**Kick-off: mass properties instrument with reference quadcopter**

We are building a floor-standing instrument that measures a specimen's mass, its centre of gravity in the horizontal plane and its moment of inertia about the vertical axis. The buyer is a start-up that runs test labs for drone makers, who now send this work out and wait weeks. It wants its first machines in operators' hands within months. We plan 20 a year. Each ships with a working quadcopter as demonstration specimen.

**Instrument**
- Specimens up to 100 kg with their centre of gravity 75 mm off centre; 125 kg including the fixture; inertia up to 25 kg m².
- Mass within 0.1 kg from 10 to 100 kg; inertia repeatable within 1 %.
- One loading gives all results; nobody moves the specimen in between.
- Table at least 250 mm square, its face no higher than 650 mm. Existing fixtures use M6 screws and a 10 mm centre pin.
- Footprint within 400 by 450 mm, mass under 100 kg, levelling by 8 mm up or down.
- Site supplies: 230 V, and air at 6 bar through 6 mm tube.
- If power or air fails, the table must come to rest and be held.
- Some specimens carry fuel. The mains electrics need a flameproof enclosure to IEC 60079-1. Certifying the whole machine is a later project.

**Quadcopter**
- Under 2.5 kg with battery, with thrust of at least twice its weight.
- Stands on the table without a separate fixture.
- Cameras that look from straight down to 20° above the horizon, and 130° to each side.
- Battery changed without tools.

**Cost**
Parts and assembly should stay below 15,000 euro for the pair. The buyer may still ask for changes after the first machines, so don't tie money up in anything that 20 a year can't repay. Processes and suppliers are open.

# The design

**What has to be measured, and how**

1. **A torsion pendulum with a scale that lifts the table off it.** The period of a sprung table gives inertia; four load cells give mass and two coordinates of the centre of gravity. A table hung on wires needs a gantry around the specimen. A servo table needs a drive and a torque sensor, which cost more than a spring and a clock.

2. **Air bearings.** The bearing carries about 1,320 N, with fixture and table. A ball thrust bearing of 40 mm mean radius and friction 0.0015 would drag with 0.08 N m. Against a 17 N m/rad spring that costs 4 × 0.08 / 17 rad, or 1.1°, per cycle, so a 3° swing dies in three cycles.

**A spring soft enough for the seat**

3. **A 42CrMo4 rod with a 5 mm waist, 300 mm between its 10 mm ends, inside the hollow shaft.** Stiffness is 80,000 MPa × 61.4 mm⁴ / 290 mm effective, or 17 N m/rad. At 25 kg m² the period is 2π√(25/17) = 7.6 s. Running inside the shaft, the rod keeps the table low.

4. **The table rests on four balls in vees of hardened dowels,** so it can be lifted off and returns to the same place. The bare table's weight holds about 5.5 N m there; the rod gives 0.9 N m at 3°. An 8 mm rod would give 5.8 N m and leave a bare table's seat no safe margin.

5. **The balls stand 85 mm from the axis each way,** outside the rated 75 mm.

**Floating 125 kg that stands off centre**

6. **A spherical rotor and cup of 85 mm radius, with an air bush below.** The sphere aligns itself and takes the weight: 1,320 N over 13,100 mm² is 1 bar, from a 5 bar supply. The bush takes the tilting moment: 73.6 N m over 361 mm is 204 N. Twelve 0.3 mm orifices open flush, with no pockets to store air and set off vibration. The film under full load is estimated at 0.025 mm, still to be tested.

7. **Three steel decks on posts, not a welded frame.** Each bearing's seat is bored in one set-up with that deck's post seats, which keeps cup and bush in line. A weldment would need boring after welding.

**Weighing without touching the specimen**

8. **Three 50 mm air cylinders raise one ring with four 100 kg cells.** The spindle occupies the centre, so one central cylinder won't fit. With 100 kg at 75 mm toward one cylinder, that cylinder lifts 78 %, about 870 N with its share of fixture, table and ring; it gives 982 N at 5 bar, but only 883 N after a tenth for friction. The ring stops after 5 mm under three guide screws' heads, halfway through the cylinders' stroke, so it stops level.

**Starting, stopping and holding the swing**

9. **A slow cylinder pushes a lever 3°, then snaps back.** It needs 0.9 N m / 65 mm = 14 N and has 157 N. Pushed at 2 mm/s, a 25 kg m² load swings to about 3.7°; the buffers stand at 5°.

10. **Springs close the cage, air opens it.** Two cones enter vees in the lever's drum, bring the table to zero and hold about 12 N m at a friction of 0.15. A powered brake would let go when power fails. A reservoir keeps the bearings afloat while the cage closes.

**Mains beside fuel**

11. **A sand-cast A356 box and cover.** A die-casting tool won't pay at 20 a year, and a solid block for the box would weigh 10 kg before milling. The joint runs 8.7 mm unbroken from seal groove to bolt holes. The crown is 13 mm thick; at 15 bar its stress is estimated at 80 MPa.

12. **No wire goes to the rotor.** A flag on the lever crosses an optical gate. Sensor and valve leads unplug at a junction box under the top deck; two trunks and the mains cable enter the control box through three glands.

**A quadcopter that stands in the fixture holes**

13. **Printed PA12 body, aluminium arms and legs.** Moulds for nine shapes won't pay at 20 a year. The feet sit in the table's corner holes. At 7,000 rpm a 12-inch propeller with a thrust coefficient of 0.1 gives 14 N, or 56 N for four. That bends the 11 × 1 mm arm to 14 N × 157 mm / 72 mm³ = 30 MPa. At 60 % efficiency, though, each propeller would take about 0.28 N m, and the motor peaks at 0.22 N m; that leaves about 11 N each, or 44 N.

14. **Two hollow-shaft gimbal motors** pass the camera leads through their centres. End stops replace slip rings.

15. **The cameras hang 106 mm below the airframe, on a tubular neck.** At 20° up and 130° to the side, the upper lens's axis passes the battery bay's far edge after 98 mm, at 106 − 13 − 98 × tan 20° = 57 mm below the airframe; the bay ends at 46 mm. Hung at 62 mm, the axis would be 33 mm too high there and run into the bay. It also passes 8 mm outside the rear propeller's circle. Legs of 172 mm keep the gimbal 32 mm above the table.

**Making**

- Decks, shell, panels, rails and brackets: laser-cut, then bent, rolled or bored. No press tools.
- Platen, lever, lift ring and seat spider: milled from aluminium plate.
- Posts, pins, shaft and bushes: turned from bar.
- Rotor and cup: turned, hard anodised, then ground in the coat.
- Box and cover: sand-cast, with draft, faced on the joint.
- Quadcopter shells: laser-sintered nylon.
- Bought: cylinders, valves, cells, air bush, feet, motors, electronics other than the controller board, flameproof lamp and isolator.

**Assembly and service**

1. Base deck with feet, lower posts, spring anchor and air services.
2. Middle deck with bush, exciter, stops and manifold; upper posts.
3. Top deck, built on the bench with lift cylinders and cup.
4. Lever, then the spindle from above; cage; clamp the rod with the cage shut, which sets zero.
5. Lift ring, cells and seat spider; lay tubes and cables.
6. Shell, control box, band, cover, carrier and platen.

The rear panel comes off with six screws. The control box's cover swings down once its fourteen bolts are out, and the box's two trunks unplug at the junction box.

**Check against the brief**

- 100 kg at 75 mm, 125 kg with fixture: seat and mean bearing pressure meet it by calculation; film to be tested. The lift isn't shown: 883 N against an estimated 870 N is too close, so it needs larger cylinders or its own regulator nearer the site's 6 bar. The air bush's maker must confirm its rating for 204 N.
- 25 kg m²: met, 7.6 s period.
- Mass within 0.1 kg: to be tested; four cells at 0.02 % add up to 80 g at worst.
- Inertia within 1 %: to be tested.
- One loading: met.
- Table: met, 300 mm square, face at 566 to 586 mm, M6 threads and 10 mm bore.
- Footprint: met, 339 by 389 mm over screw heads and isolator handle.
- Mass: met on estimate, 83 kg.
- Levelling: met, 10 mm each way.
- Supplies: met; air is regulated to 5 bar.
- Held on failure: the springs do it; the reservoir's holding time is to be tested.
- IEC 60079-1: to be tested. Cells, gate and junction box lie outside the enclosure, so the machine isn't certifiable as it stands. A spark there could light a specimen's fuel vapour, so every circuit outside the box must be explosion-protected before release, the sensors' by intrinsic safety, with a trunk and junction box apart from the valves'. That need is missed: the barriers for cells, switches, gate and data line, their room in the box and their effect on the cells' accuracy have still to be worked out. The model doesn't have this protection, and has one junction box for sensors and valves.
- Quadcopter mass: met on estimate, 2 kg. Thrust: not shown; about 44 N against 39 N rests on an assumed efficiency. Test it before release, and fit motors with more torque if it falls short.
- Standing on the table: met.
- Cameras: met for both lenses' axes at 130° to the side, missed near 90°: there a front leg crosses them between level and 20° up, and on the right its antenna does too. In flight the quadcopter must turn about 10° to see past. Travel is 90° down to 25° up and 150° each way; at 20° up and 130° to the side the upper axis clears the battery bay by 11 mm. The bay's edge still shows in the picture there, from 5° above the axis, and on the right so does the range finder, 6 mm from the axis. These views stay open: legs, antenna and range finder must move and the neck grow longer, or the buyer must say whether turning the aircraft will do.
- Battery: met only with a spare bay and pack, which aren't in the model yet and must be added, since the pack's plug is bonded into its bay; two hand latches hold it, and the plug mates as the bay closes.
- First machines within months: not shown; suppliers' delivery times have to be collected.
- Cost: not costed; parts and assembly must be priced against the 15,000 euro before release. Laser-cut decks, sand castings, printed shells and a spring instead of a servo serve it.

Trade-off: cells sized for 100 kg weigh the 2 kg quadcopter only coarsely.

design.py (build123d, millimetres) builds the pieces and their assembly, and ends with product, the parts list, where each made piece names the folder of its shop programs. Its other words: bodies: what moves as one, the first standing still; joins: how the copies of a body hold; joints: a tree, each at 0 in the pose drawn; after: joints that move first; holds_by: the pair that keeps a setting, or hand, or load; stops: copies that meet at the end of a range; followers: pushed along until they touch; springs: their two ends; cables: drawn only; order: each copy with the way it comes from, and how far; show: about six seconds of the product at work; comes_out: pulls right out; flexes: a piece that bends as the hinge; carries: the load of its use; yearly: how many are made in a year; spec: the ratings, loads, sizes and flows of such a product; drives: what moves each axis; tools: tool points with their payload. Part 1 of 4:

FILE: design.py
"""Mass properties instrument (air-bearing torsion pendulum with a four-point scale) and the quadcopter that it measures."""
import functools
from dataclasses import dataclass
from math import atan2, cos, degrees, hypot, radians, sin, sqrt, tan

from build123d import *


LOW, HIGH = (Align.CENTER, Align.CENTER, Align.MIN), (Align.CENTER, Align.CENTER, Align.MAX)
UP, DOWN, LEFT, RIGHT, FRONT, BACK = (0, 0, 1), (0, 0, -1), (-1, 0, 0), (1, 0, 0), (0, -1, 0), (0, 1, 0)
PITCH = {2: 0.4, 3: 0.5, 4: 0.7, 5: 0.8, 6: 1, 8: 1.25, 10: 1.5, 16: 2}  # ISO metric coarse
CLEAR = {2: 2.4, 3: 3.4, 4: 4.5, 5: 5.5, 6: 6.6, 8: 9, 10: 11}  # ISO 273 medium
G18, G18_PITCH = 9.728, 0.907  # ISO 228 G1/8
FINE = 1.5  # pitch of the M16 and M25 entries


def polar(r, count, start=0, z=None):
    spots = [(r * cos(radians(start + k * 360 / count)), r * sin(radians(start + k * 360 / count))) for k in range(count)]
    return spots if z is None else [(x, y, z) for x, y in spots]


def corners(x, y):
    return [(x, -y), (x, y), (-x, y), (-x, -y)]


def moved(spots, x, y):
    return [(a + x, b + y) for a, b in spots]


def level(spots, z):
    return [(x, y, z) for x, y in spots]


def at(point, way=UP):
    """A place whose z axis points along way."""
    return Plane(origin=point, z_dir=way, x_dir=BACK if abs(way[0]) > 0.9 else RIGHT).location


@dataclass
class Holes:
    """Equal holes that start at the points and run along way. kind: drill, ream, tap or flat (flat-bottomed)."""
    name: str
    kind: str
    d: float
    points: list
    depth: float
    way: tuple = DOWN
    blind: bool = False
    sink: float = 0  # diameter of a 90 degree countersink
    pitch: float = 0

    @property
    def lead(self):
        return self.pitch or PITCH[self.d]

    @property
    def core(self):
        return round(round({"tap": lambda: self.d - self.lead, "ream": lambda: self.d - (0.15 if self.d < 5 else 0.25)}.get(self.kind, lambda: self.d)() * 20 + 0.01) / 20, 2)

    @property
    def drilled(self):
        return self.depth + self.blind * {"tap": lambda: 3 * self.lead, "ream": lambda: 1}.get(self.kind, lambda: 0)()


def drill(*sets):
    """Cuts sets of holes into the part being built."""
    for h in sets:
        r, core = h.d / 2, h.core / 2
        mouth = [(h.sink / 2, 0), (r, r - h.sink / 2)] if h.sink else [(r, 0)]
        floor = [(0, -h.depth)]
        if h.blind and h.kind != "flat":
            floor = [(core, -h.depth), (core, -h.drilled)] * (core < r) + [(0, -h.drilled - core * tan(radians(31)))]
        cutter = Solid.revolve(Face(Wire.make_polygon([(x, 0, z) for x, z in [(0, 0), *mouth, (r, -h.depth), *floor]])), 360, Axis.Z)
        with Locations(*[at(p, tuple(-v for v in h.way)) for p in h.points]):
            add(cutter, mode=Mode.SUBTRACT)


def section(*points):
    """Half section of a round piece from (radius, z) corners; a third number is the radius of the arc that ends there."""
    with BuildSketch(Plane.XZ) as sketch:
        with BuildLine():
            for a, b in zip(points, points[1:] + points[:1]):
                if len(b) > 2:
                    RadiusArc(a[:2], b[:2], b[2])
                elif a[:2] != b:
                    Line(a[:2], b)
        make_face()
    return sketch.sketch


def bent_strip(path, t, r):
    """Section of sheet t thick whose outside follows path, turning left by 90 degrees at each corner with inside radius r."""
    ways = [(Vector(b) - Vector(a)).normalized() for a, b in zip(path, path[1:])]
    sides = [Vector(-w.Y, w.X) * t for w in ways]
    inner = [Vector(p) + s for p, s in zip(path, [sides[0], *(a + b for a, b in zip(sides, sides[1:])), sides[-1]])]
    with BuildSketch() as sketch:
        with BuildLine():
            FilletPolyline(*path, radius=r + t)
            FilletPolyline(*inner, radius=r)
            Line(path[0], inner[0])
            Line(path[-1], inner[-1])
        make_face()
    return sketch.sketch


# ---------------------------------------------------------------- cabinet
CABINET, CABINET_R = 330, 25
HALF = CABINET / 2
SKIRT_Z, BAND_Z, COVER_Z = 42, 445, 542
SHELL_T, BAND_T, COVER_T = 2, 1.5, 3
SHELL_H, BAND_H = BAND_Z - SKIRT_Z, COVER_Z - BAND_Z
INSIDE = HALF - SHELL_T
FEET = corners(140, 140)
FOOT_D, FOOT_RIM, FOOT_H, FOOT_M, FOOT_THREAD_Z = 54, 12, 100, 16, 22
FOOT_NUT_AF, FOOT_NUT_H = 24, 36  # it stands 10 below the skirt, where a spanner takes it
OPENING = 200  # service opening in the back
PANEL_W, PANEL_H, PANEL_R = 244, 380, 8
PANEL_Z = SKIRT_Z + SHELL_H / 2
PANEL_SCREW_X, CLINCH_D = 112, 5.4
PANEL_SCREWS = [(x, z) for x in (-PANEL_SCREW_X, PANEL_SCREW_X) for z in (-145, 0, 145)]
SHELL_SCREW_X = 131
SEAM = 5  # between the band's halves
STRIP_W, STRIP_T, STRIP_H, STRIP_Z, STRIP_R = 38, 2, 102, 492, 3
STRIP_SCREWS = (-36, 36)
PILLARS, PILLAR_D = corners(120, 151), 12
BAND_POST_T, BAND_POST_W, BAND_POST_SCREWS, BAND_POST_FOOT = 16, 32, (-10, 10), 20
BAND_POST_X = HALF - BAND_T - BAND_POST_T / 2

# ---------------------------------------------------------------- frame
DECK_T, DECK_PLAY = 12, 0.5
BASE_Z, MIDDLE_Z, TOP_Z = 80, 222, 448  # upper faces of the decks
POSTS, POST_AF, SPIGOT_D, SPIGOT_H = corners(142, 106), 30, 16, 5
LOWER_POST, UPPER_POST = MIDDLE_Z - DECK_T - BASE_Z, TOP_Z - DECK_T - MIDDLE_Z
PILLAR_H = COVER_Z - TOP_Z
PILOT_PLAY = 0.04  # of the two bearings' pilots in their bored decks

# ---------------------------------------------------------------- platen and its seat
PLATEN, PLATEN_T, PLATEN_R, PLATEN_Z, PLATEN_EDGE = 300, 10, 20, 576, 1.5
GRID = 37.5
GRID_HOLES = [(GRID * (i - 3.5), GRID * (j - 3.5)) for j in range(8) for i in range(8)[:: 1 - 2 * (j % 2)]]
AXIS_HOLES = polar(3.5 * GRID, 4)
PLATEN_SCREWS, PLATEN_SCREW_DEPTH = polar(GRID / 2, 4), 4.5
PINS = corners(110, 110)
ANVIL_D, ANVIL_T = 20, 4
CARRIER_D, CARRIER_H, CARRIER_PILOT, PILOT_H = 140, 23, 24, 3
CARRIER_Z = PLATEN_Z - PLATEN_T - CARRIER_H
# Four balls carry the platen, 85 from the axis each way. Any specimen stays seated with its centre of gravity within 85 of the axis, 10 kg within 115, and 6 kg on the outer holes.
# The rating is 75 N m (100 kg at 75), which loads the air bush with 205 N.
SEAT_R, SEAT_BALL, SEAT_PRESS, SEAT_ANGLES = 120, 16, 0.04, (45, 135, 225, 315)
SEAT_SPOTS = polar(SEAT_R, len(SEAT_ANGLES), SEAT_ANGLES[0])
SEAT_POST_D, SEAT_POST_SUNK, SEAT_SLOT = 22, 7, (47, 25)
DOWEL_D, DOWEL_L, DOWEL_PITCH, DOWEL_DEPTH = 10, 16, 21, 6  # a pair makes a vee; the bare platen's weight holds 5.5 N m in the four
BALL_RISE = sqrt(((SEAT_BALL + DOWEL_D) / 2) ** 2 - (DOWEL_PITCH / 2) ** 2)
SPIDER_D, SPIDER_T, SPIDER_ARM, SPIDER_BLEND, SPIDER_SCREWS, SPIDER_DOWELS = 136, 12, 36, 16, polar(52, 6), polar(38, 2)
KEEPERS, KEEPER_D, KEEPER_L, KEEPER_LIFT = polar(52, 3, 30), 8, 16, 3

# ---------------------------------------------------------------- spindle
SPHERE_R, SPHERE_Z, FILM = 85, 565, 0.05  # rotor and cup have one radius; the rotor floats by 0.09 bare and by 0.025 under 125 kg
JACKET_D, JACKET_H, JACKET_LIP, JACKET_PILOT, THROAT = 170, 26, 3, 70, 50
CUP_D, CUP_H = 160, 42
CUP_Z = TOP_Z + JACKET_H
JET_R, JETS, JET_D, JET_L, JET_BORE = 46, 12, 3, 3, 0.3  # each orifice opens flush in the sphere, with no pocket, so the film is damped at every load
CHANNEL_R, CHANNEL_W, CHANNEL_DEPTH, FEED_DEPTH = 50, 8, 4, 14
SEAL_BORES, SEAL_CORD, SEAL_GROOVE_W, SEAL_GROOVE_DEPTH = (76, 118), 3, 4, 2.3
CUP_SCREWS, CUP_FEED = polar(70, 6), (0, CHANNEL_R)
ROTOR_Z, ROTOR_H, ROTOR_D, ROTOR_WELL, ROTOR_FLOOR, ROTOR_STEP = 484, 44, 143, 46, 12.5, 38
SPIDER_Z = ROTOR_Z + ROTOR_H
RETAINER_D, RETAINER_H, RETAINER_GAP, RETAINER_SCREWS = 166, 11, 0.3, polar(76, 6, 30)  # stops the rotor from lifting, and keeps dust from the film
SHAFT_D, SHAFT_BORE, SHAFT_PILOT, SHAFT_SEAT, JOURNAL_D, SHAFT_DOWEL = 45, 25, 44, 5, 40, (17, 0)
SHAFT_Z, FLAT_DEPTH = 178, 1
SHAFT_L = ROTOR_Z + SHAFT_SEAT - SHAFT_Z
CLOCK_D, CLOCK_L, CLOCK_SUNK = 4, 12, 7  # the dowels that clock shaft, rotor and spider
CHUCK_D, CHUCK_T, CHUCK_HUB, CHUCK_L, CHUCK_SCREWS = 44, 8, 24, 38, polar(17, 4, 45)
SLIT_W, SLIT_DEPTH, JAW_T, JAW_SCREWS = 1.5, 27, 4.5, [(y, 32) for y in (-7.8, 7.8)]
ROD_D, ROD_FREE, ROD_END_D, ROD_BLEND = 5, 300, 10, 10  # 17 N m per radian: periods from 0.35 s, bare, to 8 s at 25 kg m2
ROD_L = ROD_FREE + 2 * CHUCK_L
ROD_TOP = ROTOR_Z + ROTOR_FLOOR + CHUCK_T
ROD_Z = ROD_TOP - ROD_L
ANCHOR_D, ANCHOR_BORE, ANCHOR_SCREWS, DIAPHRAGM_T, CLAMP_T = 130, 100, polar(57.5, 6, 30), 0.5, 6
ANCHOR_H = ROD_Z - DIAPHRAGM_T - BASE_Z
BUSH_D, BUSH_L, BUSH_LIP, BUSH_FLOAT = 60, 40, 2, 0.25  # the bush floats in two O-rings, and lines itself up with the journal
BUSH_RINGS, BUSH_GROOVE_D, CIRCLIP_Z, CIRCLIP_T, CIRCLIP_D = (14, 30), 65, 42.4, 2, 63  # DIN 472, 60
HOUSING_D, HOUSING_L, HOUSING_FLANGE, HOUSING_T, HOUSING_SCREWS, HOUSING_FEED = 84, 48, 112, 8, polar(49, 4, 45), (0, 36.5)
HOUSING_Z = MIDDLE_Z + HOUSING_T - HOUSING_L
GALLERY_Z, GALLERY_W, GALLERY_D = 19, 6, 72

# ---------------------------------------------------------------- lever, exciter, cage, stops and gate
ACTION_H = 30  # their common height over the middle deck
ACTION_Z = MIDDLE_Z + ACTION_H
DRUM_D, LEVER_T, ARM_W, ARM_L, ARM_BLEND = 80, 20, 16, 132, 12
LEVER_TOP = ACTION_Z + LEVER_T / 2
SWING, SWING_STOP = 3, 5  # pushed at 2 mm/s, 25 kg m2 swings to 3.7
SMALL_E, SMALL_L, SMALL_TG, SMALL_ROD, SMALL_WH, SMALL_STROKE, SMALL_PORTS = 35.5, 47, 22, 10, 6, 10, (6, 41)  # ISO 21287, 20 bore
BRACKET_T, BRACKET_W, BRACKET_H, BRACKET_FOOT, BRACKET_SCREWS = 4, 40, 50, 36, [(-26, -11), (-26, 11)]
EXCITER_R, PUSHER_D, PUSHER_L = 65, 10, 12
PUSHER_TIP = (ARM_W / 2 + PUSHER_D / 2 - EXCITER_R * sin(radians(SWING))) / cos(radians(SWING)) - PUSHER_D / 2 + SMALL_STROKE
VEE_APEX, VEE_ANGLE, VEE_ROOT = 27, 30, 3.5  # the shoes' cones enter two vees in the drum, bring the table to zero and hold it there with 12 N m
SHOE_D, SHOE_T, SHOE_STEM, SHOE_NECK, NOSE_L, NOSE_R, CAGE_GAP = 20, 3, 12, 18, 10, 4, 8
SHOE_L, NOSE_SEAT = SHOE_NECK + SHOE_T + NOSE_L, VEE_APEX + NOSE_R / sin(radians(VEE_ANGLE)) - NOSE_R
SPRING_D, SPRING_WIRE, SPRING_COILS, SPRING_FREE = 16, 1.6, 8, 56  # 67 N shut, 90 N open
SPRING_L = SHOE_NECK + SMALL_WH
SMALL_TIP = SMALL_L + SMALL_WH
CAGE_X = NOSE_SEAT + CAGE_GAP + SHOE_L + SMALL_TIP
STATIONS = [Pos(PUSHER_TIP + PUSHER_L + SMALL_TIP, EXCITER_R) * Rot(0, 0, 180), Pos(CAGE_X, 0) * Rot(0, 0, 180), Pos(-CAGE_X, 0)]  # exciter and the two cage cylinders
BRACKET_SPOTS = [tuple((s * Pos(x, y)).position)[:2] for s in STATIONS for x, y in BRACKET_SCREWS]
STOP_Y, STOP_T, STOP_W, STOP_SPAN, STOP_H, STOP_SCREWS = 111, 6, 22, 76, 38, [(-10, 0), (10, 0)]
BUFFER_D, BUFFER_L, BUFFER_T, STOP_SCREW_L = 12, 10, 6, 20
STOP_TIP = ARM_W / 2 / cos(radians(SWING_STOP)) + (STOP_Y + BUFFER_D / 2 - 1) * tan(radians(SWING_STOP))
FLAG_T, FLAG_SCREWS, FLAG_Y, FLAG_NECK, FLAG_END, FLAG_W, FLAG_TRIM = 0.5, [(0, 119), (0, 127)], 114, 134, 150, 16, 2
GATE_Y, GATE_EARS, GATE_POST = 150, [(-12, 0), (12, 0)], 30

# ---------------------------------------------------------------- lift and scale
LIFT, PIN_GAP = 5, 3
BIG_STROKE = 10  # longer than the lift, so that the ring stops level under the guide screws' heads before a piston tops out
BIG_E, BIG_L, BIG_TG, BIG_ROD, BIG_WH = 65.5, 45 + BIG_STROKE, 46.5, 16, 16  # ISO 21287, 50 bore
BIG_PORTS = (8, BIG_L - 8)
SLOT_XS, SLOT_W, SLOT_NECK, SLOT_DEPTH, SLOT_LIP = (-8, 8), 6.5, 5, 5, 1.5  # its T-slots; a sensor is slid along each to one end of the magnet's travel
MAGNET_Z, SWITCH_L, SWITCH_SCREW = 22.5, 22, (0, 7)
LIFTERS, LIFTER_TURNS = [(0, 113), (-98, -57), (98, -57)], (270, 180, 180)
LIFTER_Z = TOP_Z - DECK_T - BIG_L
LIFTER_SCREWS = [p for x, y in LIFTERS for p in moved(corners(BIG_TG / 2, BIG_TG / 2), x, y)]
RING, RING_R, RING_BORE, RING_T = 254, 18, 180, 18
RING_Z = LIFTER_Z + BIG_L + BIG_WH
ROD_SHOULDER_D, ROD_SHOULDER_L, ROD_FLOAT = 12, 10, 0.5  # the ring lies on the three rods, and floats on their shoulder screws
GUIDES, GUIDE_D, GUIDE_BUSH, GUIDE_FLANGE, GUIDE_FLANGE_D, GUIDE_SUNK = polar(112, 3, 30), 12, 18, 3, 24, 3
GUIDE_LAND, GUIDE_PLAY = 3, 0.1
GUIDE_L = RING_Z + RING_T + LIFT - TOP_Z + GUIDE_SUNK
CELL_L, CELL_W, CELL_NOSE, CELL_BOLTS, CELL_LEAD = 100, 25, 10, (61, 81), 65  # along the cell, from its pin
PEDESTAL_L, PEDESTAL_H, OVERLOAD_GAP = 38, 22, 0.5
CELL_Z = RING_Z + RING_T + PEDESTAL_H
CELL_SCREWS = [(x - b * x / abs(x), y) for x, y in PINS for b in CELL_BOLTS]
CELL_HOLES, CELL_HOLE_D = [(x - CELL_LEAD * x / abs(x), 142 * y / abs(y)) for x, y in PINS], 14
PIN_D, PIN_BALL, PIN_HOLE = 24, 10, 28
PIN_BALL_Z = PLATEN_Z - PLATEN_T - PIN_GAP - PIN_BALL / 2
PIN_L = PIN_BALL_Z + 2 - CELL_Z - CELL_W

# ---------------------------------------------------------------- air services
TANK_AT, TANK_D, TANK_L, TANK_AXIS, TANK_SCREWS = (-108, -10), 70, 150, 41, corners(41, 50)
FILTER_AT, FILTER_SCREWS, FILTER_AXIS, FILTER_L = (0, 125), [(-30, -36), (30, -36)], 85, 112
VALVES_AT, VALVES_SCREWS, VALVE_STATIONS = (112, 0), [(0, -56), (0, 56)], (-20, 0, 20)
MANIFOLD_AT, MANIFOLD_L, MANIFOLD_T, MANIFOLD_H = (-78, 146), 104, 20, 56
GALLERIES, OUTLETS, MANIFOLD_SCREWS = (-30, -10, 10, 30), (16, 30, 44), [(-46, 0), (46, 0)]  # lower, raise, cage, bearings
INLET, INLET_D = (117, 55), 12

# ---------------------------------------------------------------- junction box under the top deck, where every lead unplugs
JUNCTION_AT, JUNCTION_L, JUNCTION_W, JUNCTION_H, JUNCTION_PLUG, JUNCTION_SCREWS = (84, 105), 76, 50, 18, 14, [(-33, -8), (33, 8)]
JUNCTION_PORTS = {name: (16 * i - 24, 16 * j - 16) for j, row in enumerate((("cells", "cell 1", "signals", "data"), ("low", "cell 4", "gate", "valves"), ("high", "cell 2", "cell 3", "pressure"))) for i, name in enumerate(row)}

# ---------------------------------------------------------------- control box, in its own plane: x across, y up, z out of the joint face
BOX_W, BOX_H, BOX_R, BOX_Z, FLANGE_T = 210, 172, 30, 314, 10
BOX_Y = -HALF - 2 - FLANGE_T
BOX = Pos(0, BOX_Y, BOX_Z) * Rot(90, 0, 0)
BOX_BOLTS = [(x, y) for y in (-75, 75) for x in (-44.5, 0, 44.5)] + corners(87.5, 69.5) + corners(93.5, 24)
BOX_BOLTS.sort(key=lambda p: atan2(p[1], p[0]))
TUB_W, TUB_H, TUB_R, TUB_WALL, TUB_DEPTH, TUB_FLOOR, DRAFT = 170, 134, 18, 8, 102, 18, 2
CUTOUT_W, CUTOUT_H, CUTOUT_R = TUB_W + 8, TUB_H + 8, TUB_R + 4
CROWN_W, CROWN_H, CROWN_R, CROWN_TOP, CROWN_DRAFT, RECESS = 170, 134, 14, 18, 8, 5
GASKET_W, GASKET_H, GASKET_R, GASKET_CORD, GROOVE_W, GROOVE_DEPTH = 159, 123, 12.5, 2.4, 3, 1.9  # outside it the flame path runs 8.7 unbroken to the bolt holes (IEC 60079-1)
LID_LUG_X, BOX_LUG_X, LUG_W, LUG_END, HINGE_Y, HINGE_D = 54, 67, 12, -100, -94.5, 4
LAMP_AT, SWITCH_AT, ENTRY_M = (-33, 3), (39, 3), 25
CLIP_D, CLIP_W, CLIP_T, CLIP_EAR, CLIP_END = 4, 10, 1.2, 10, 15  # nylon P-clip
CLIP_XS, CLIP_Y, CLIP_Z = (LAMP_AT[0], SWITCH_AT[0], 67), -20, 2  # they hold the cover's three leads
CLIP_BOSSES = [(x - CLIP_EAR, CLIP_Y, CLIP_Z) for x in CLIP_XS]
PLATE_T = 0.8
RATING_W, RATING_H, RATING_Y = 116, 32, 44
WARNING_W, WARNING_H, WARNING_Y, WARNING_PINS, DRIVE_PIN_D = 110, 18, -49, [(-51.5, 0), (51.5, 0)], 2
LEGEND_W, LEGEND_BAR, LEGEND_AT = 44, 7, (62, 25)
GLANDS, GLAND_M, TRUNK_D = [(x, -42) for x in (-40, 0, 40)], 16, 7  # one cable in each
RAIL_X, RAIL_W, RAIL_T, RAIL_FOOT, RAIL_BOLTS, RAIL_SCREWS = 68, 24, 4, 56, (-8, 36), (22, 44)
RAIL_Y, RAIL_H = BOX_Y + TUB_DEPTH + RAIL_T, BOX_Z + RAIL_BOLTS[1] + 12 - MIDDLE_Z
RAIL_SPOTS = [(x, RAIL_Y - s) for x in (-RAIL_X, RAIL_X) for s in RAIL_SCREWS]
CHASSIS_W, CHASSIS_H, CHASSIS_T, CHASSIS_Y, CHASSIS_SCREWS = 138, 72, 4, 13, corners(50, 31)
CHASSIS = BOX * Pos(0, CHASSIS_Y, TUB_FLOOR - TUB_DEPTH)
SUPPLY_X, SUPPLY_L, SUPPLY_W, SUPPLY_H, SUPPLY_SCREWS = 13, 109, 52, 33.5, [(-45, 0), (45, 0)]
TERMINAL_X, TERMINAL_SCREWS = -56, [(0, -20), (0, 20)]
BOARD_X, BOARD_W, BOARD_H, BOARD_T, BOARD_R, BOARD_SCREWS, STANDOFF_H = 13, 108, 72, 1.6, 3, corners(49, 31), 40
PLUGS = {"cells": (GLANDS[1][0] - BOARD_X, -24), "signals": (GLANDS[2][0] - BOARD_X, -24), "supply": (36, 29), "lamp": (-30, 24)}  # JST PH headers on the board; the first two lie on their side
PLUG_H, SIDE_PLUG = 6, (6.25, TRUNK_D / 2)
SOCKET_X, MAINS_Z, DATA_Z, EARTH_Z, MAINS_D, DATA_D = -123, 330, 305, 286, 16, 12
TAG_T, TAG_W, TAG_H, TAG_AT = 0.5, 26, 7, [(-120, 348), (-120, 317)]
AIR_TAG, AIR_TAG_AT = (16, 12), (119, 72)


def slab(w, h, r, z=0):
    with BuildSketch(Plane.XY.offset(z)) as sketch:
        RectangleRounded(w, h, r)
    return sketch.sketch


def hexagon(af, z=0):
    with BuildSketch(Plane.XY.offset(z)) as sketch:
        RegularPolygon(af / 2, 6, major_radius=False)
    return sketch.sketch


def stud(d, length):
    """Half section of a threaded stud under z = 0, from its tip, with chamfer and relief."""
    r, p = d / 2, PITCH[d]
    return [(r - 0.8 * p, -length), (r, 0.8 * p - length), (r, -2), (r - 0.8 * p, -2), (r - 0.8 * p, 0)]


# ================================================================ frame: upper faces on z = 0
POST_SEATS = Holes("post seats", "ream", SPIGOT_D, level(POSTS, 0), DECK_T)
EDGE_TAPS = Holes("shell screws", "tap", 4, [(x, INSIDE, -DECK_T / 2) for x in (-SHELL_SCREW_X, SHELL_SCREW_X)], 9, FRONT, True)
BASE_WINDOWS = [(0, 0, 80, 80, 40), (112, -98, 24, 44, 12), (0, -112, 130, 50, 15), (FILTER_AT[0] + 19, FILTER_AT[1], 84, 40, 20)]  # x, y, width, depth, corner radius; the filter bowls come off through the last
NUT_NOTCHES = [(x, INSIDE + 2, 14, 14, 7) for x in (-PANEL_SCREW_X, PANEL_SCREW_X)]  # the shell's clinch nuts slide past
BASE_HOLES = [POST_SEATS, Holes("feet", "tap", FOOT_M, level(FEET, 0), DECK_T), Holes("anchor", "tap", 6, level(ANCHOR_SCREWS, 0), DECK_T),
              Holes("air services", "tap", 5, level(moved(TANK_SCREWS, *TANK_AT) + moved(FILTER_SCREWS, *FILTER_AT) + moved(VALVES_SCREWS, *VALVES_AT), 0), DECK_T), EDGE_TAPS]
MIDDLE_WINDOWS = [(*MANIFOLD_AT, 74, 14, 7), (82, 133, 70, 36, 12), (-90, 68, 64, 60, 12), (112, -54, 66, 44, 12), (-112, -54, 66, 44, 12), (0, -110, 84, 70, 12), *NUT_NOTCHES]
MIDDLE_BORES = [Holes("bush housing H7", "flat", HOUSING_D, [(0, 0, 0)], DECK_T), POST_SEATS]  # bored in one set-up
MIDDLE_HOLES = [Holes("bush housing and rails", "tap", 6, level(HOUSING_SCREWS + RAIL_SPOTS, 0), DECK_T),
                Holes("brackets", "tap", 5, level(BRACKET_SPOTS + moved(STOP_SCREWS, 0, STOP_Y), 0), DECK_T), Holes("gate", "tap", 3, level(moved(GATE_EARS, 0, GATE_Y), 0), DECK_T),
                Holes("manifold", "drill", CLEAR[5], level(moved(MANIFOLD_SCREWS, *MANIFOLD_AT), 0), DECK_T), EDGE_TAPS]
TOP_WINDOWS = [(CUP_FEED[0], CUP_FEED[1] + 1, 16, 16, 8), *NUT_NOTCHES]
TOP_BORES = [Holes("air jacket H7", "flat", JACKET_PILOT, [(0, 0, 0)], DECK_T), POST_SEATS, Holes("guide seats H7", "flat", GUIDE_D, level(GUIDES, 0), GUIDE_SUNK, blind=True)]  # bored in one set-up
TOP_HOLES = [Holes("lift rods", "drill", BIG_ROD + 2, level(LIFTERS, 0), DECK_T), Holes("lift cylinders", "drill", CLEAR[8], level(LIFTER_SCREWS, 0), DECK_T, sink=18.4),
             Holes("guides", "tap", 10, level(GUIDES, 0), DECK_T), Holes("cup", "drill", CLEAR[6], level(CUP_SCREWS, 0), DECK_T), Holes("cable bushes", "drill", CELL_HOLE_D, level(CELL_HOLES, 0), DECK_T),
             Holes("pillars", "drill", CLEAR[4], level(PILLARS, 0), DECK_T),
             Holes("band posts and junction box", "tap", 4, level(corners(BAND_POST_X, BAND_POST_SCREWS[1]) + moved(JUNCTION_SCREWS, *JUNCTION_AT), 0), DECK_T)]


def deck_outline(windows):
    """The back edge bears on the shell; the other three stand clear of it."""
    with BuildSketch() as sketch:
        with Locations((0, DECK_PLAY / 2)):
            RectangleRounded(2 * (INSIDE - DECK_PLAY), 2 * INSIDE - DECK_PLAY, CABINET_R - SHELL_T)
        for x, y, w, h, r in windows:
            with Locations((x, y)):
                if abs(w - h) + abs(w - 2 * r) < 1e-6:
                    Circle(r, mode=Mode.SUBTRACT)
                elif min(w, h) == 2 * r:
                    SlotOverall(max(w, h), 2 * r, rotation=90 * (h > w), mode=Mode.SUBTRACT)
                else:
                    RectangleRounded(w, h, r, mode=Mode.SUBTRACT)
    return sketch.sketch


def make_base_deck():
    with BuildPart() as deck:
        extrude(deck_outline(BASE_WINDOWS), amount=-DECK_T)
        drill(*BASE_HOLES)
    return deck.part


def make_middle_deck():
    with BuildPart() as deck:
        extrude(deck_outline(MIDDLE_WINDOWS), amount=-DECK_T)
        drill(*MIDDLE_BORES, *MIDDLE_HOLES)
    return deck.part


def make_top_deck():
    with BuildPart() as deck:
        extrude(deck_outline(TOP_WINDOWS), amount=-DECK_T)
        drill(*TOP_BORES, *TOP_HOLES)
    return deck.part


def post_end(length):
    r = SPIGOT_D / 2 - 0.02
    return [(r - 0.5, length + SPIGOT_H), (r, length + SPIGOT_H - 0.5), (r, length)]


def post_holes(length):
    return [Holes("upper end", "tap", 10, [(0, 0, length + SPIGOT_H)], 28, DOWN, True), Holes("lower end", "tap", 10, [(0, 0, -SPIGOT_H)], 28, UP, True)]


def post(length):
    with BuildPart() as bar:
        extrude(hexagon(POST_AF), amount=length)
        end = post_end(length)
        revolve(section((0, length + SPIGOT_H), *end, *[(r, length - z) for r, z in end[::-1]], (0, -SPIGOT_H)), Axis.Z)
        drill(*post_holes(length))
    return bar.part


def make_lower_post():
    return post(LOWER_POST)


def make_upper_post():
    return post(UPPER_POST)


# ================================================================ covers
SHELL_PATH = [(-OPENING / 2, HALF), (-HALF, HALF), (-HALF, -HALF), (HALF, -HALF), (HALF, HALF), (OPENING / 2, HALF)]
SHELL_FRONT_HOLES = [(SOCKET_X, MAINS_Z, MAINS_D + 0.3), (SOCKET_X, DATA_Z, DATA_D + 0.3), (SOCKET_X, EARTH_Z, CLEAR[6]), (*INLET, INLET_D + 0.3)]
SHELL_SCREWS = [(x, HALF, z - DECK_T / 2) for z in (BASE_Z, MIDDLE_Z) for x in (-SHELL_SCREW_X, SHELL_SCREW_X)]
SHELL_HOLES = [Holes("deck screws", "drill", CLEAR[4], [(x, y, z - SKIRT_Z) for x, y, z in SHELL_SCREWS], SHELL_T, FRONT),
               Holes("clinch nuts", "drill", CLINCH_D, [(x, HALF, SHELL_H / 2 + z) for x, z in PANEL_SCREWS], SHELL_T, FRONT)]


def make_shell():
    with BuildPart() as shell:
        extrude(bent_strip(SHELL_PATH, SHELL_T, CABINET_R - SHELL_T), amount=SHELL_H, dir=UP)
        with BuildSketch(Plane.XZ.offset(HALF)):
            with Locations((0, BOX_Z - SKIRT_Z)):
                RectangleRounded(CUTOUT_W, CUTOUT_H, CUTOUT_R)
            for x, z, d in SHELL_FRONT_HOLES:
                with Locations((x, z - SKIRT_Z)):
                    Circle(d / 2)
        extrude(amount=-SHELL_T, mode=Mode.SUBTRACT)
        drill(*SHELL_HOLES)
    return shell.part


def make_rear_panel():
    with BuildPart() as panel:
        with BuildSketch():
            RectangleRounded(PANEL_W, PANEL_H, PANEL_R)
            with Locations(*PANEL_SCREWS):
                Circle(CLEAR[4] / 2, mode=Mode.SUBTRACT)
            with Locations((0, -PANEL_H / 2 + 70)), GridLocations(60, 12, 3, 4):  # lets the spent air out
                SlotOverall(46, 4, mode=Mode.SUBTRACT)
        extrude(amount=SHELL_T)
    return panel.part


BAND_PATH = [(-HALF, -SEAM / 2), (-HALF, -HALF), (HALF, -HALF), (HALF, -SEAM / 2)]


def make_band_half():
    with BuildPart() as band:
        extrude(bent_strip(BAND_PATH, BAND_T, CABINET_R - BAND_T), amount=BAND_H, dir=UP)
    return band.part


def make_seam_strip():
    with BuildPart() as strip:
        with BuildSketch():
            RectangleRounded(STRIP_W, STRIP_H, STRIP_R)
            with Locations(*[(0, s) for s in STRIP_SCREWS]):
                Circle(CLEAR[4] / 2, mode=Mode.SUBTRACT)
        extrude(amount=STRIP_T)
    return strip.part


BAND_POST_HOLES = [Holes("strip screws", "tap", 4, [(BAND_POST_T / 2, 0, STRIP_Z + s - TOP_Z) for s in STRIP_SCREWS], BAND_POST_T, LEFT),
                   Holes("deck screws", "drill", CLEAR[4], [(0, y, 0) for y in BAND_POST_SCREWS], BAND_POST_FOOT, UP),
                   Holes("screw heads", "flat", 8, [(0, y, PILLAR_H) for y in BAND_POST_SCREWS], PILLAR_H - BAND_POST_FOOT, blind=True)]


def make_band_post():
    with BuildPart() as bar:
        Box(BAND_POST_T, BAND_POST_W, PILLAR_H, align=LOW)
        drill(*BAND_POST_HOLES)
    return bar.part


def bar_outline(d, z0, z1, edge=0.5):
    return [(d / 2 - edge, z0), (d / 2, z0 + edge), (d / 2, z1 - edge), (d / 2 - edge, z1)]


FOOT_NUT_OUTLINE = bar_outline(FOOT_NUT_AF + 4, 0, FOOT_NUT_H, 2)
FOOT_NUT_THREAD = Holes("thread", "tap", FOOT_M, [(0, 0, FOOT_NUT_H)], FOOT_NUT_H)


def make_foot_nut():
    with BuildPart() as sleeve:
        extrude(hexagon(FOOT_NUT_AF), amount=FOOT_NUT_H)
        revolve(section((0, 0), *FOOT_NUT_OUTLINE, (0, FOOT_NUT_H)), Axis.Z, mode=Mode.INTERSECT)
        drill(FOOT_NUT_THREAD)
    return sleeve.part


PILLAR_OUTLINE = bar_outline(PILLAR_D, 0, PILLAR_H)
PILLAR_HOLES = [Holes("cover screw", "tap", 4, [(0, 0, PILLAR_H)], 10, DOWN, True), Holes("deck screw", "tap", 4, [(0, 0, 0)], 10, UP, True)]


def make_cover_pillar():
    with BuildPart() as pillar:
        revolve(section((0, 0), *PILLAR_OUTLINE, (0, PILLAR_H)), Axis.Z)
        drill(*PILLAR_HOLES)
    return pillar.part


COVER_HOLES = [Holes("pillar screws", "drill", CLEAR[4], level(PILLARS, COVER_T), COVER_T, sink=9)]


def make_top_cover():
    with BuildPart() as cover:
        with BuildSketch():
            RectangleRounded(CABINET, CABINET, CABINET_R)
            Circle(CARRIER_D / 2 + 2, mode=Mode.SUBTRACT)  # a narrow gap that keeps dust from the rotor without touching
            with Locations(*PINS):
                Circle(PIN_HOLE / 2, mode=Mode.SUBTRACT)
            with PolarLocations(SEAT_R, len(SEAT_ANGLES), SEAT_ANGLES[0]):
                SlotOverall(*SEAT_SLOT, rotation=90, mode=Mode.SUBTRACT)  # the seat posts swing in these
        extrude(amount=COVER_T)
        drill(*COVER_HOLES)
    return cover.part


# ================================================================ platen and carrier
PLATEN_HOLES = [Holes("fixture grid", "tap", 6, level(GRID_HOLES + AXIS_HOLES, PLATEN_T), PLATEN_T), Holes("centre bore H7", "ream", 10, [(0, 0, PLATEN_T)], PLATEN_T),
                Holes("carrier screws", "drill", CLEAR[4], level(PLATEN_SCREWS, PLATEN_T), PLATEN_T), Holes("carrier screw heads", "flat", 7.5, level(PLATEN_SCREWS, PLATEN_T), PLATEN_SCREW_DEPTH, blind=True)]
BALL_ROOMS = Holes("room over the balls", "flat", 12, level(SEAT_SPOTS, 0), 2, UP, True)
DOWEL_PLACES = [Rot(0, 0, a) * Pos(SEAT_R, side * DOWEL_PITCH / 2) for a in SEAT_ANGLES for side in (-1, 1)]
DOWEL_SLOT = (DOWEL_L + DOWEL_D + 0.2, DOWEL_D + 0.04)


def make_platen():
    with BuildPart() as platen:
        extrude(slab(PLATEN, PLATEN, PLATEN_R), amount=PLATEN_T)
        chamfer(platen.edges().group_by(Axis.Z)[-1], PLATEN_EDGE)
        with Locations(*PINS):
            Cylinder(ANVIL_D / 2, ANVIL_T, align=LOW, mode=Mode.SUBTRACT)
        Cylinder(CARRIER_PILOT / 2, PILOT_H + 0.5, align=LOW, mode=Mode.SUBTRACT)
        with BuildSketch():
            with Locations(*DOWEL_PLACES):
                SlotOverall(*DOWEL_SLOT)
        extrude(amount=DOWEL_DEPTH, mode=Mode.SUBTRACT)
        drill(*PLATEN_HOLES, BALL_ROOMS)
    return platen.part


ANVIL_OUTLINE = bar_outline(ANVIL_D + 0.06, 0, ANVIL_T)


def make_anvil():
    with BuildPart() as anvil:
        revolve(section((0, 0), *ANVIL_OUTLINE, (0, ANVIL_T)), Axis.Z)
    return anvil.part


DOWEL_Z = PLATEN_Z - PLATEN_T + DOWEL_DEPTH - DOWEL_D / 2
SEAT_BALL_Z = DOWEL_Z - BALL_RISE
SEAT_POST_Z, BALL_SEAT_DEPTH = SPIDER_Z + SPIDER_T - SEAT_POST_SUNK, SEAT_BALL / 2 + 1.5
SEAT_POST_L = round(SEAT_BALL_Z - SEAT_BALL / 2 + BALL_SEAT_DEPTH - SEAT_POST_Z, 2)
KEEPER_FLOOR = SPIDER_Z + SPIDER_T + KEEPER_L - KEEPER_LIFT - CARRIER_Z
CARRIER_OUTLINE = bar_outline(CARRIER_D, 0, CARRIER_H, 1) + [(CARRIER_PILOT / 2 - 0.02, CARRIER_H), (CARRIER_PILOT / 2 - 0.02, CARRIER_H + PILOT_H - 0.5), (CARRIER_PILOT / 2 - 0.52, CARRIER_H + PILOT_H)]
CARRIER_HOLES = [Holes("keeper shanks", "drill", KEEPER_D + 2, level(KEEPERS, CARRIER_H), CARRIER_H), Holes("keeper heads", "flat", 15, level(KEEPERS, CARRIER_H), CARRIER_H - KEEPER_FLOOR, blind=True),
                 Holes("platen screws", "tap", 4, level(PLATEN_SCREWS, CARRIER_H), 10, blind=True)]


def make_carrier():
    with BuildPart() as carrier:
        revolve(section((0, 0), *CARRIER_OUTLINE, (0, CARRIER_H + PILOT_H)), Axis.Z)
        drill(*CARRIER_HOLES)
    return carrier.part


SEAT_POST_OUTLINE = bar_outline(SEAT_POST_D + SEAT_PRESS, 0, SEAT_POST_L)
SEAT_POST_BORE = [(SEAT_BALL / 2 + 0.3, SEAT_POST_L), ((SEAT_BALL - SEAT_PRESS) / 2, SEAT_POST_L - 0.3), ((SEAT_BALL - SEAT_PRESS) / 2, SEAT_POST_L - BALL_SEAT_DEPTH)]


def make_seat_post():
    with BuildPart() as stub:
        revolve(section((0, 0), *SEAT_POST_OUTLINE, *SEAT_POST_BORE, (0, SEAT_POST_L - BALL_SEAT_DEPTH)), Axis.Z)
    return stub.part


SPIDER_SINK = 6.5
SPIDER_HOLES = [Holes("rotor screw heads", "flat", 11, level(SPIDER_SCREWS, SPIDER_T), SPIDER_SINK, blind=True), Holes("rotor screws", "drill", CLEAR[6], level(SPIDER_SCREWS, SPIDER_T), SPIDER_T),
                Holes("keepers", "tap", 6, level(KEEPERS, SPIDER_T), SPIDER_T), Holes("dowels", "ream", CLOCK_D + 0.03, level(SPIDER_DOWELS, SPIDER_T), SPIDER_T)]


def make_seat_spider():
    with BuildPart() as spider:
        with BuildSketch() as outline:
            Circle(SPIDER_D / 2)
            for angle in SEAT_ANGLES[:2]:
                SlotCenterToCenter(2 * SEAT_R, SPIDER_ARM, rotation=angle)
            fillet([v for v in outline.vertices() if abs(hypot(v.X, v.Y) - SPIDER_D / 2) < 0.01 and min(abs(v.X), abs(v.Y)) > 1], SPIDER_BLEND)
            Circle(ROTOR_WELL / 2, mode=Mode.SUBTRACT)
        extrude(amount=SPIDER_T)
        with Locations(*level(SEAT_SPOTS, SPIDER_T)):
            Cylinder(SEAT_POST_D / 2, SEAT_POST_SUNK, align=HIGH, mode=Mode.SUBTRACT)
        drill(*SPIDER_HOLES)
    return spider.part


# ================================================================ air bearings and torsion spring
def on_sphere(z):
    return sqrt(SPHERE_R ** 2 - (SPHERE_Z - z) ** 2)


def sphere_z(r):
    return SPHERE_Z - sqrt(SPHERE_R ** 2 - r ** 2)


ROTOR_RIM = sphere_z(ROTOR_D / 2) + FILM - ROTOR_Z
ROTOR_OUTLINE = [(on_sphere(ROTOR_Z - FILM), 0), (ROTOR_D / 2, ROTOR_RIM, -SPHERE_R), (ROTOR_D / 2, ROTOR_STEP), (SPIDER_D / 2, ROTOR_STEP), (SPIDER_D / 2, ROTOR_H - 0.5), (SPIDER_D / 2 - 0.5, ROTOR_H)]
ROTOR_UPPER_BORE = [(ROTOR_WELL / 2 + 0.5, ROTOR_H), (ROTOR_WELL / 2, ROTOR_H - 0.5), (ROTOR_WELL / 2, ROTOR_FLOOR), (CHUCK_HUB / 2, ROTOR_FLOOR), (CHUCK_HUB / 2, SHAFT_SEAT)]
ROTOR_LOWER_BORE = [(SHAFT_PILOT / 2 + 0.5, 0), (SHAFT_PILOT / 2, 0.5), (SHAFT_PILOT / 2, SHAFT_SEAT)]
ROTOR_HOLES = [Holes("spider screws", "tap", 6, level(SPIDER_SCREWS, ROTOR_H), 13, blind=True), Holes("spider dowels", "ream", CLOCK_D - 0.03, level(SPIDER_DOWELS, ROTOR_H), CLOCK_SUNK, blind=True)]
ROTOR_FLOOR_HOLES = [Holes("shaft screws", "drill", CLEAR[5], level(CHUCK_SCREWS, SHAFT_SEAT), ROTOR_FLOOR - SHAFT_SEAT, UP), Holes("shaft dowel", "ream", CLOCK_D + 0.03, [(*SHAFT_DOWEL, SHAFT_SEAT)], ROTOR_FLOOR - SHAFT_SEAT, UP)]


def make_rotor():
    with BuildPart() as rotor:
        revolve(section(*ROTOR_OUTLINE, *ROTOR_UPPER_BORE, *ROTOR_LOWER_BORE[::-1]), Axis.Z)
        drill(*ROTOR_HOLES, *ROTOR_FLOOR_HOLES)
    return rotor.part


RETAINER_LIP = ROTOR_Z + ROTOR_STEP + RETAINER_GAP - CUP_Z - CUP_H
RETAINER_OUTLINE = bar_outline(RETAINER_D, 0, RETAINER_H)
RETAINER_BORE = [(SPIDER_D / 2 + 0.7, RETAINER_H), (SPIDER_D / 2 + 0.7, RETAINER_LIP), (ROTOR_D / 2 + 0.7, RETAINER_LIP), (ROTOR_D / 2 + 0.7, 0)]
RETAINER_HOLES = [Holes("cup screws", "drill", CLEAR[4], level(RETAINER_SCREWS, RETAINER_H), RETAINER_H, sink=9)]


def make_rotor_retainer():
    with BuildPart() as ring:
        revolve(section(*RETAINER_OUTLINE, *RETAINER_BORE), Axis.Z)
        drill(*RETAINER_HOLES)
    return ring.part


CUP_OUTLINE = bar_outline(CUP_D - 0.05, 0, CUP_H, 0.5)
CUP_BORE = [(on_sphere(CUP_Z + CUP_H), CUP_H), (THROAT / 2, sphere_z(THROAT / 2) - CUP_Z, SPHERE_R), (THROAT / 2, 0)]
CUP_FEEDS = polar(CHANNEL_R, JETS, 15, 0)
CUP_HOLES = [Holes("feeds", "drill", 2.5, CUP_FEEDS, FEED_DEPTH, UP, True), Holes("deck screws", "tap", 6, level(CUP_SCREWS, 0), 14, UP, True)]
CUP_RIM_HOLES = Holes("retainer screws", "tap", 4, level(RETAINER_SCREWS, CUP_H), 11, blind=True)
JET_MOUTHS = polar(JET_R, JETS, 15, sphere_z(JET_R) - CUP_Z)
JET_WAYS = [tuple((Vector(p) - Vector(0, 0, SPHERE_Z - CUP_Z)) / SPHERE_R) for p in JET_MOUTHS]  # square to the sphere
JET_HOLES = [h for p, w in zip(JET_MOUTHS, JET_WAYS) for h in (Holes("restrictor seat", "ream", JET_D, [p], JET_L, w, True), Holes("jet passage", "drill", 2, [p], (CHANNEL_R - JET_R) * SPHERE_R / JET_R, w, True))]


def make_bearing_cup():
    with BuildPart() as cup:
        revolve(section(*CUP_OUTLINE, *CUP_BORE), Axis.Z)
        drill(*CUP_HOLES, CUP_RIM_HOLES, *JET_HOLES)
        with Locations(*[at(p, w) for p, w in zip(JET_MOUTHS, JET_WAYS)]):
            Cylinder(JET_D / 2, 1, mode=Mode.SUBTRACT)  # the seats' mouths in the hollow face
    return cup.part


JACKET_OUTLINE = [((JACKET_PILOT - PILOT_PLAY) / 2 - 0.5, -6), ((JACKET_PILOT - PILOT_PLAY) / 2, -5.5), ((JACKET_PILOT - PILOT_PLAY) / 2, 0), *bar_outline(JACKET_D, 0, JACKET_H + JACKET_LIP, 1)]
JACKET_BORE = [(CUP_D / 2 + 0.5, JACKET_H + JACKET_LIP), (CUP_D / 2, JACKET_H + JACKET_LIP - 0.5), (CUP_D / 2, JACKET_H), (THROAT / 2, JACKET_H), (THROAT / 2, -6)]
JACKET_GROOVES = [(CHANNEL_R, CHANNEL_W, CHANNEL_DEPTH), *[((bore + SEAL_CORD) / 2, SEAL_GROOVE_W, SEAL_GROOVE_DEPTH) for bore in SEAL_BORES]]  # mean radius, width, depth
JACKET_HOLES = [Holes("cup screws", "drill", CLEAR[6], level(CUP_SCREWS, 0), JACKET_H, UP), Holes("air passage", "drill", 4.2, [(*CUP_FEED, 0)], JACKET_H - CHANNEL_DEPTH, UP), Holes("air port", "tap", 5, [(*CUP_FEED, 0)], 7, UP)]


def make_air_jacket():
    with BuildPart() as jacket:
        revolve(section(*JACKET_OUTLINE, *JACKET_BORE), Axis.Z)
        for r, width, depth in JACKET_GROOVES:
            with BuildSketch(Plane.XY.offset(JACKET_H)):
                Circle(r + width / 2)
                Circle(r - width / 2, mode=Mode.SUBTRACT)
            extrude(amount=-depth, mode=Mode.SUBTRACT)
        drill(*JACKET_HOLES)
    return jacket.part


JOURNAL_L, JOURNAL_R, PILOT_R = LEVER_TOP - SHAFT_Z, JOURNAL_D / 2 - 0.02, SHAFT_PILOT / 2 - 0.01
SHAFT_FOOT = [(JOURNAL_R - 1.5, 0), (JOURNAL_R, 5), (JOURNAL_R, JOURNAL_L), (SHAFT_D / 2, JOURNAL_L)]
SHAFT_HEAD = [(PILOT_R - 0.5, SHAFT_L), (PILOT_R, SHAFT_L - 0.5), (PILOT_R, SHAFT_L - 8), (SHAFT_D / 2, SHAFT_L - 8)]
SHAFT_FLAT_Z, SHAFT_FLAT_L = ACTION_Z - SHAFT_Z, 12
SHAFT_HOLES = [Holes("rotor screws", "tap", 5, level(CHUCK_SCREWS, SHAFT_L), 12, blind=True), Holes("dowel", "ream", CLOCK_D - 0.03, [(*SHAFT_DOWEL, SHAFT_L)], CLOCK_SUNK, blind=True)]


def make_shaft():
    with BuildPart() as shaft:
        revolve(section((SHAFT_BORE / 2, 0), *SHAFT_FOOT, *SHAFT_HEAD[::-1], (SHAFT_BORE / 2, SHAFT_L)), Axis.Z)
        with Locations((0, FLAT_DEPTH - JOURNAL_D / 2 - 2, SHAFT_FLAT_Z)):
            Box(JOURNAL_D, 4, SHAFT_FLAT_L, mode=Mode.SUBTRACT)  # for the lever's set screw
        drill(*SHAFT_HOLES)
    return shaft.part


HOUSING_R, HOUSING_BORE_R = (HOUSING_D - PILOT_PLAY) / 2, BUSH_D / 2 + BUSH_FLOAT

HOUSING_OUTLINE = [(HOUSING_R - 1, 0), (HOUSING_R, 1), (HOUSING_R, HOUSING_L - HOUSING_T), *bar_outline(HOUSING_FLANGE, HOUSING_L - HOUSING_T, HOUSING_L)]
HOUSING_BORE = [(HOUSING_BORE_R + 0.5, HOUSING_L), (HOUSING_BORE_R, HOUSING_L - 0.5), (HOUSING_BORE_R, BUSH_LIP), (THROAT / 2, BUSH_LIP), (THROAT / 2, 0)]
HOUSING_GROOVES = [("air gallery", GALLERY_D, GALLERY_Z, GALLERY_W), *[("O-ring groove", BUSH_GROOVE_D, z - SEAL_GROOVE_W / 2, SEAL_GROOVE_W) for z in BUSH_RINGS],
                   ("circlip groove", CIRCLIP_D, CIRCLIP_Z, CIRCLIP_T + 0.15)]  # diameter, lower edge, width
HOUSING_HOLES = [Holes("deck screws", "drill", CLEAR[6], level(HOUSING_SCREWS, HOUSING_L - HOUSING_T), HOUSING_T, UP),
                 Holes("air passage", "drill", 4.2, [(*HOUSING_FEED, 0)], GALLERY_Z + GALLERY_W - 1, UP, True), Holes("air port", "tap", 5, [(*HOUSING_FEED, 0)], 7, UP)]


def make_bush_housing():
    with BuildPart() as housing:
        revolve(section(*HOUSING_OUTLINE, *HOUSING_BORE), Axis.Z)
        for _, d, z, width in HOUSING_GROOVES:
            with Locations((0, 0, z)):
                Cylinder(d / 2, width, align=LOW, mode=Mode.SUBTRACT)
        drill(*HOUSING_HOLES)
    return housing.part


ROD_LOWER_R, ROD_UPPER_R = ROD_END_D / 2 - 0.01, ROD_END_D / 2 + 0.015  # the lower end slides into the chuck, the upper is pressed into the flange


def blend(r):
    """Length of the radius between the rod's waist and an end of radius r."""
    return sqrt(ROD_BLEND ** 2 - (ROD_BLEND - r + ROD_D / 2) ** 2)


ROD_OUTLINE = [(ROD_LOWER_R - 1, 0), (ROD_LOWER_R, 3), (ROD_LOWER_R, CHUCK_L), (ROD_D / 2, CHUCK_L + blend(ROD_LOWER_R), ROD_BLEND),
               (ROD_D / 2, ROD_L - CHUCK_L - blend(ROD_UPPER_R)), (ROD_UPPER_R, ROD_L - CHUCK_L, ROD_BLEND), (ROD_UPPER_R, ROD_L - 1.5), (ROD_UPPER_R - 0.5, ROD_L)]


def make_torsion_rod():
    """Only the waist twists: the ends are sixteen times as stiff, and are gripped all round."""
    with BuildPart() as rod:
        revolve(section((0, 0), *ROD_OUTLINE, (0, ROD_L)), Axis.Z)
    return rod.part


CHUCK_OUTLINE = bar_outline(CHUCK_D, 0, CHUCK_T) + [(CHUCK_HUB / 2 - 0.02, CHUCK_T), (CHUCK_HUB / 2 - 0.02, CHUCK_L - 1), (CHUCK_HUB / 2 - 1.02, CHUCK_L)]
CHUCK_HOLES = [Holes("rod bore H7", "ream", ROD_END_D, [(0, 0, CHUCK_L)], CHUCK_L, sink=ROD_END_D + 1.6), Holes("flange screws", "drill", CLEAR[5], level(CHUCK_SCREWS, 0), CHUCK_T, UP)]
JAW_HOLES = [Holes("jaw screw heads", "flat", 6, [(CHUCK_HUB / 2, y, z) for y, z in JAW_SCREWS], CHUCK_HUB / 2 - JAW_T, LEFT, True),
             Holes("near jaw", "flat", CLEAR[3], [(JAW_T, y, z) for y, z in JAW_SCREWS], JAW_T, LEFT, True), Holes("far jaw", "tap", 3, [(0, y, z) for y, z in JAW_SCREWS], CHUCK_HUB / 2 - 1.5, LEFT)]


def make_rod_flange():
    with BuildPart() as flange:
        revolve(section((0, 0), *CHUCK_OUTLINE, (0, CHUCK_L)), Axis.Z)
        drill(*CHUCK_HOLES)
    return flange.part


def make_rod_chuck():
    """Its two jaws grip the rod at any angle, with 6 N m, four times what it gives at the stops. They are tightened with the cage shut, which sets the pendulum's zero."""
    with BuildPart() as chuck:
        add(make_rod_flange())
        with Locations((0, 0, CHUCK_L)):
            Box(SLIT_W, CHUCK_D, SLIT_DEPTH, align=HIGH, mode=Mode.SUBTRACT)
        drill(*JAW_HOLES)
    return chuck.part


def make_diaphragm():
    with BuildPart() as disc:
        with BuildSketch():
            Circle(ANCHOR_D / 2)
            Circle(ROD_END_D / 2 + 1, mode=Mode.SUBTRACT)
            with Locations(*ANCHOR_SCREWS):
                Circle(CLEAR[6] / 2, mode=Mode.SUBTRACT)
            with Locations(*CHUCK_SCREWS):
                Circle(CLEAR[5] / 2, mode=Mode.SUBTRACT)
        extrude(amount=DIAPHRAGM_T)
    return disc.part


CLAMP_RING_HOLES = [Holes("anchor screws", "drill", CLEAR[6], level(ANCHOR_SCREWS, CLAMP_T), CLAMP_T)]


def make_diaphragm_ring():
    with BuildPart() as ring:
        with BuildSketch():
            Circle(ANCHOR_D / 2)
            Circle(ANCHOR_BORE / 2, mode=Mode.SUBTRACT)
        extrude(amount=CLAMP_T)
        drill(*CLAMP_RING_HOLES)
    return ring.part


CHUCK_PLATE_HOLES = [Holes("chuck screws", "tap", 5, level(CHUCK_SCREWS, CLAMP_T), CLAMP_T)]


def make_chuck_plate():
    with BuildPart() as plate:
        with BuildSketch():
            Circle(CHUCK_D / 2 + 1)
            Circle(ROD_END_D / 2 + 1, mode=Mode.SUBTRACT)
        extrude(amount=CLAMP_T)
        drill(*CHUCK_PLATE_HOLES)
    return plate.part


ANCHOR_OUTLINE = bar_outline(ANCHOR_D, 0, ANCHOR_H)
ANCHOR_HOLES = [Holes("base screws", "drill", CLEAR[6], level(ANCHOR_SCREWS, ANCHOR_H), ANCHOR_H)]


def make_anchor_drum():
    with BuildPart() as drum:
        revolve(section((ANCHOR_BORE / 2, 0), *ANCHOR_OUTLINE, (ANCHOR_BORE / 2, ANCHOR_H)), Axis.Z)
        drill(*ANCHOR_HOLES)
    return drum.part


# ================================================================ lever, exciter and cage
LEVER_HOLES = [Holes("flag screws", "tap", 3, level(FLAG_SCREWS, LEVER_T), 9, blind=True), Holes("set screw", "tap", 8, [(0, -DRUM_D / 2, LEVER_T / 2)], (DRUM_D - JOURNAL_D) / 2 + 1, BACK)]


def lever_outline():
    with BuildSketch() as sketch:
        Circle(DRUM_D / 2)
        with Locations((0, ARM_L / 2)):
            RectangleRounded(ARM_W, ARM_L, 3)
        fillet([v for v in sketch.vertices() if abs(hypot(v.X, v.Y) - DRUM_D / 2) < 0.01 and v.Y > DRUM_D / 4], ARM_BLEND)
        spread = (DRUM_D / 2 - VEE_APEX) * tan(radians(VEE_ANGLE))
        with PolarLocations(0, 2):
            Polygon((VEE_APEX, 0), (DRUM_D / 2, -spread), (DRUM_D / 2, spread), align=None, mode=Mode.SUBTRACT)
        fillet([v for v in sketch.vertices() if abs(v.Y) < 0.01], VEE_ROOT)
    return sketch.sketch


def make_lever():
    with BuildPart() as lever:
        extrude(lever_outline(), amount=LEVER_T)
        Cylinder(JOURNAL_D / 2, LEVER_T, align=LOW, mode=Mode.SUBTRACT)
        drill(*LEVER_HOLES)
    return lever.part


def make_flag():
    """One edge of the blade is slid onto the gate's beam while the table is caged."""
    with BuildPart() as flag:
        with BuildSketch():
            Polygon((-ARM_W / 2, FLAG_Y), (ARM_W / 2, FLAG_Y), (FLAG_W, FLAG_NECK), (FLAG_W, FLAG_END), (0, FLAG_END), (0, FLAG_NECK), (-ARM_W / 2, FLAG_NECK), align=None)
            with Locations(*FLAG_SCREWS):
                SlotCenterToCenter(2 * FLAG_TRIM, CLEAR[3], mode=Mode.SUBTRACT)
        extrude(amount=FLAG_T)
    return flag.part


STOP_PATH = [(-STOP_SPAN / 2, STOP_H), (-STOP_SPAN / 2, 0), (STOP_SPAN / 2, 0), (STOP_SPAN / 2, STOP_H)]
STOP_HOLES = [Holes("left stop", "tap", 6, [(-STOP_SPAN / 2, 0, ACTION_H)], STOP_T, RIGHT), Holes("right stop", "tap", 6, [(STOP_SPAN / 2, 0, ACTION_H)], STOP_T, LEFT),
              Holes("deck screws", "drill", CLEAR[5], level(STOP_SCREWS, 0), STOP_T, UP)]


def make_stop_bracket():
    with BuildPart() as bracket:
        extrude(Plane.XZ * bent_strip(STOP_PATH, STOP_T, STOP_T), amount=STOP_W / 2, both=True)
        drill(*STOP_HOLES)
    return bracket.part


BRACKET_FACE_HOLES = moved(corners(SMALL_TG / 2, SMALL_TG / 2), 0, ACTION_H)


def make_cylinder_bracket():
    with BuildPart() as bracket:
        extrude(Plane.XZ * bent_strip([(-BRACKET_FOOT, 0), (0, 0), (0, BRACKET_H)], BRACKET_T, BRACKET_T), amount=BRACKET_W / 2, both=True)
        with Locations(*BRACKET_SCREWS):
            Cylinder(CLEAR[5] / 2, BRACKET_T, align=LOW, mode=Mode.SUBTRACT)
        with BuildSketch(Plane.YZ):
            with Locations(*BRACKET_FACE_HOLES):
                Circle(CLEAR[5] / 2)
        extrude(amount=-BRACKET_T, mode=Mode.SUBTRACT)
    return bracket.part


STUD_L = 10
PUSHER_OUTLINE = stud(6, STUD_L) + [(PUSHER_D / 2, 0), (PUSHER_D / 2, PUSHER_L - PUSHER_D / 2), (0, PUSHER_L, -PUSHER_D / 2)]


def make_pusher():
    with BuildPart() as pusher:
        revolve(section((0, -STUD_L), *PUSHER_OUTLINE), Axis.Z)
    return pusher.part


NOSE_BASE = (NOSE_SEAT + NOSE_L - VEE_APEX) * tan(radians(VEE_ANGLE))
SHOE_NOSE = [(NOSE_BASE, SHOE_L - NOSE_L), (NOSE_R * cos(radians(VEE_ANGLE)), SHOE_L - NOSE_R * (1 - sin(radians(VEE_ANGLE)))), (0, SHOE_L, -NOSE_R)]
SHOE_OUTLINE = stud(6, STUD_L) + [(SHOE_STEM / 2 - 0.5, 0), (SHOE_STEM / 2, 0.5), (SHOE_STEM / 2, SHOE_NECK), *bar_outline(SHOE_D, SHOE_NECK, SHOE_NECK + SHOE_T)]
SHOE_HOLES = [Holes("tommy hole", "drill", 3, [(0, SHOE_STEM / 2, SHOE_NECK - 5)], SHOE_STEM, FRONT)]


def make_cage_shoe():
    with BuildPart() as shoe:
        revolve(section((0, -STUD_L), *SHOE_OUTLINE, *SHOE_NOSE), Axis.Z)
        drill(*SHOE_HOLES)
    return shoe.part
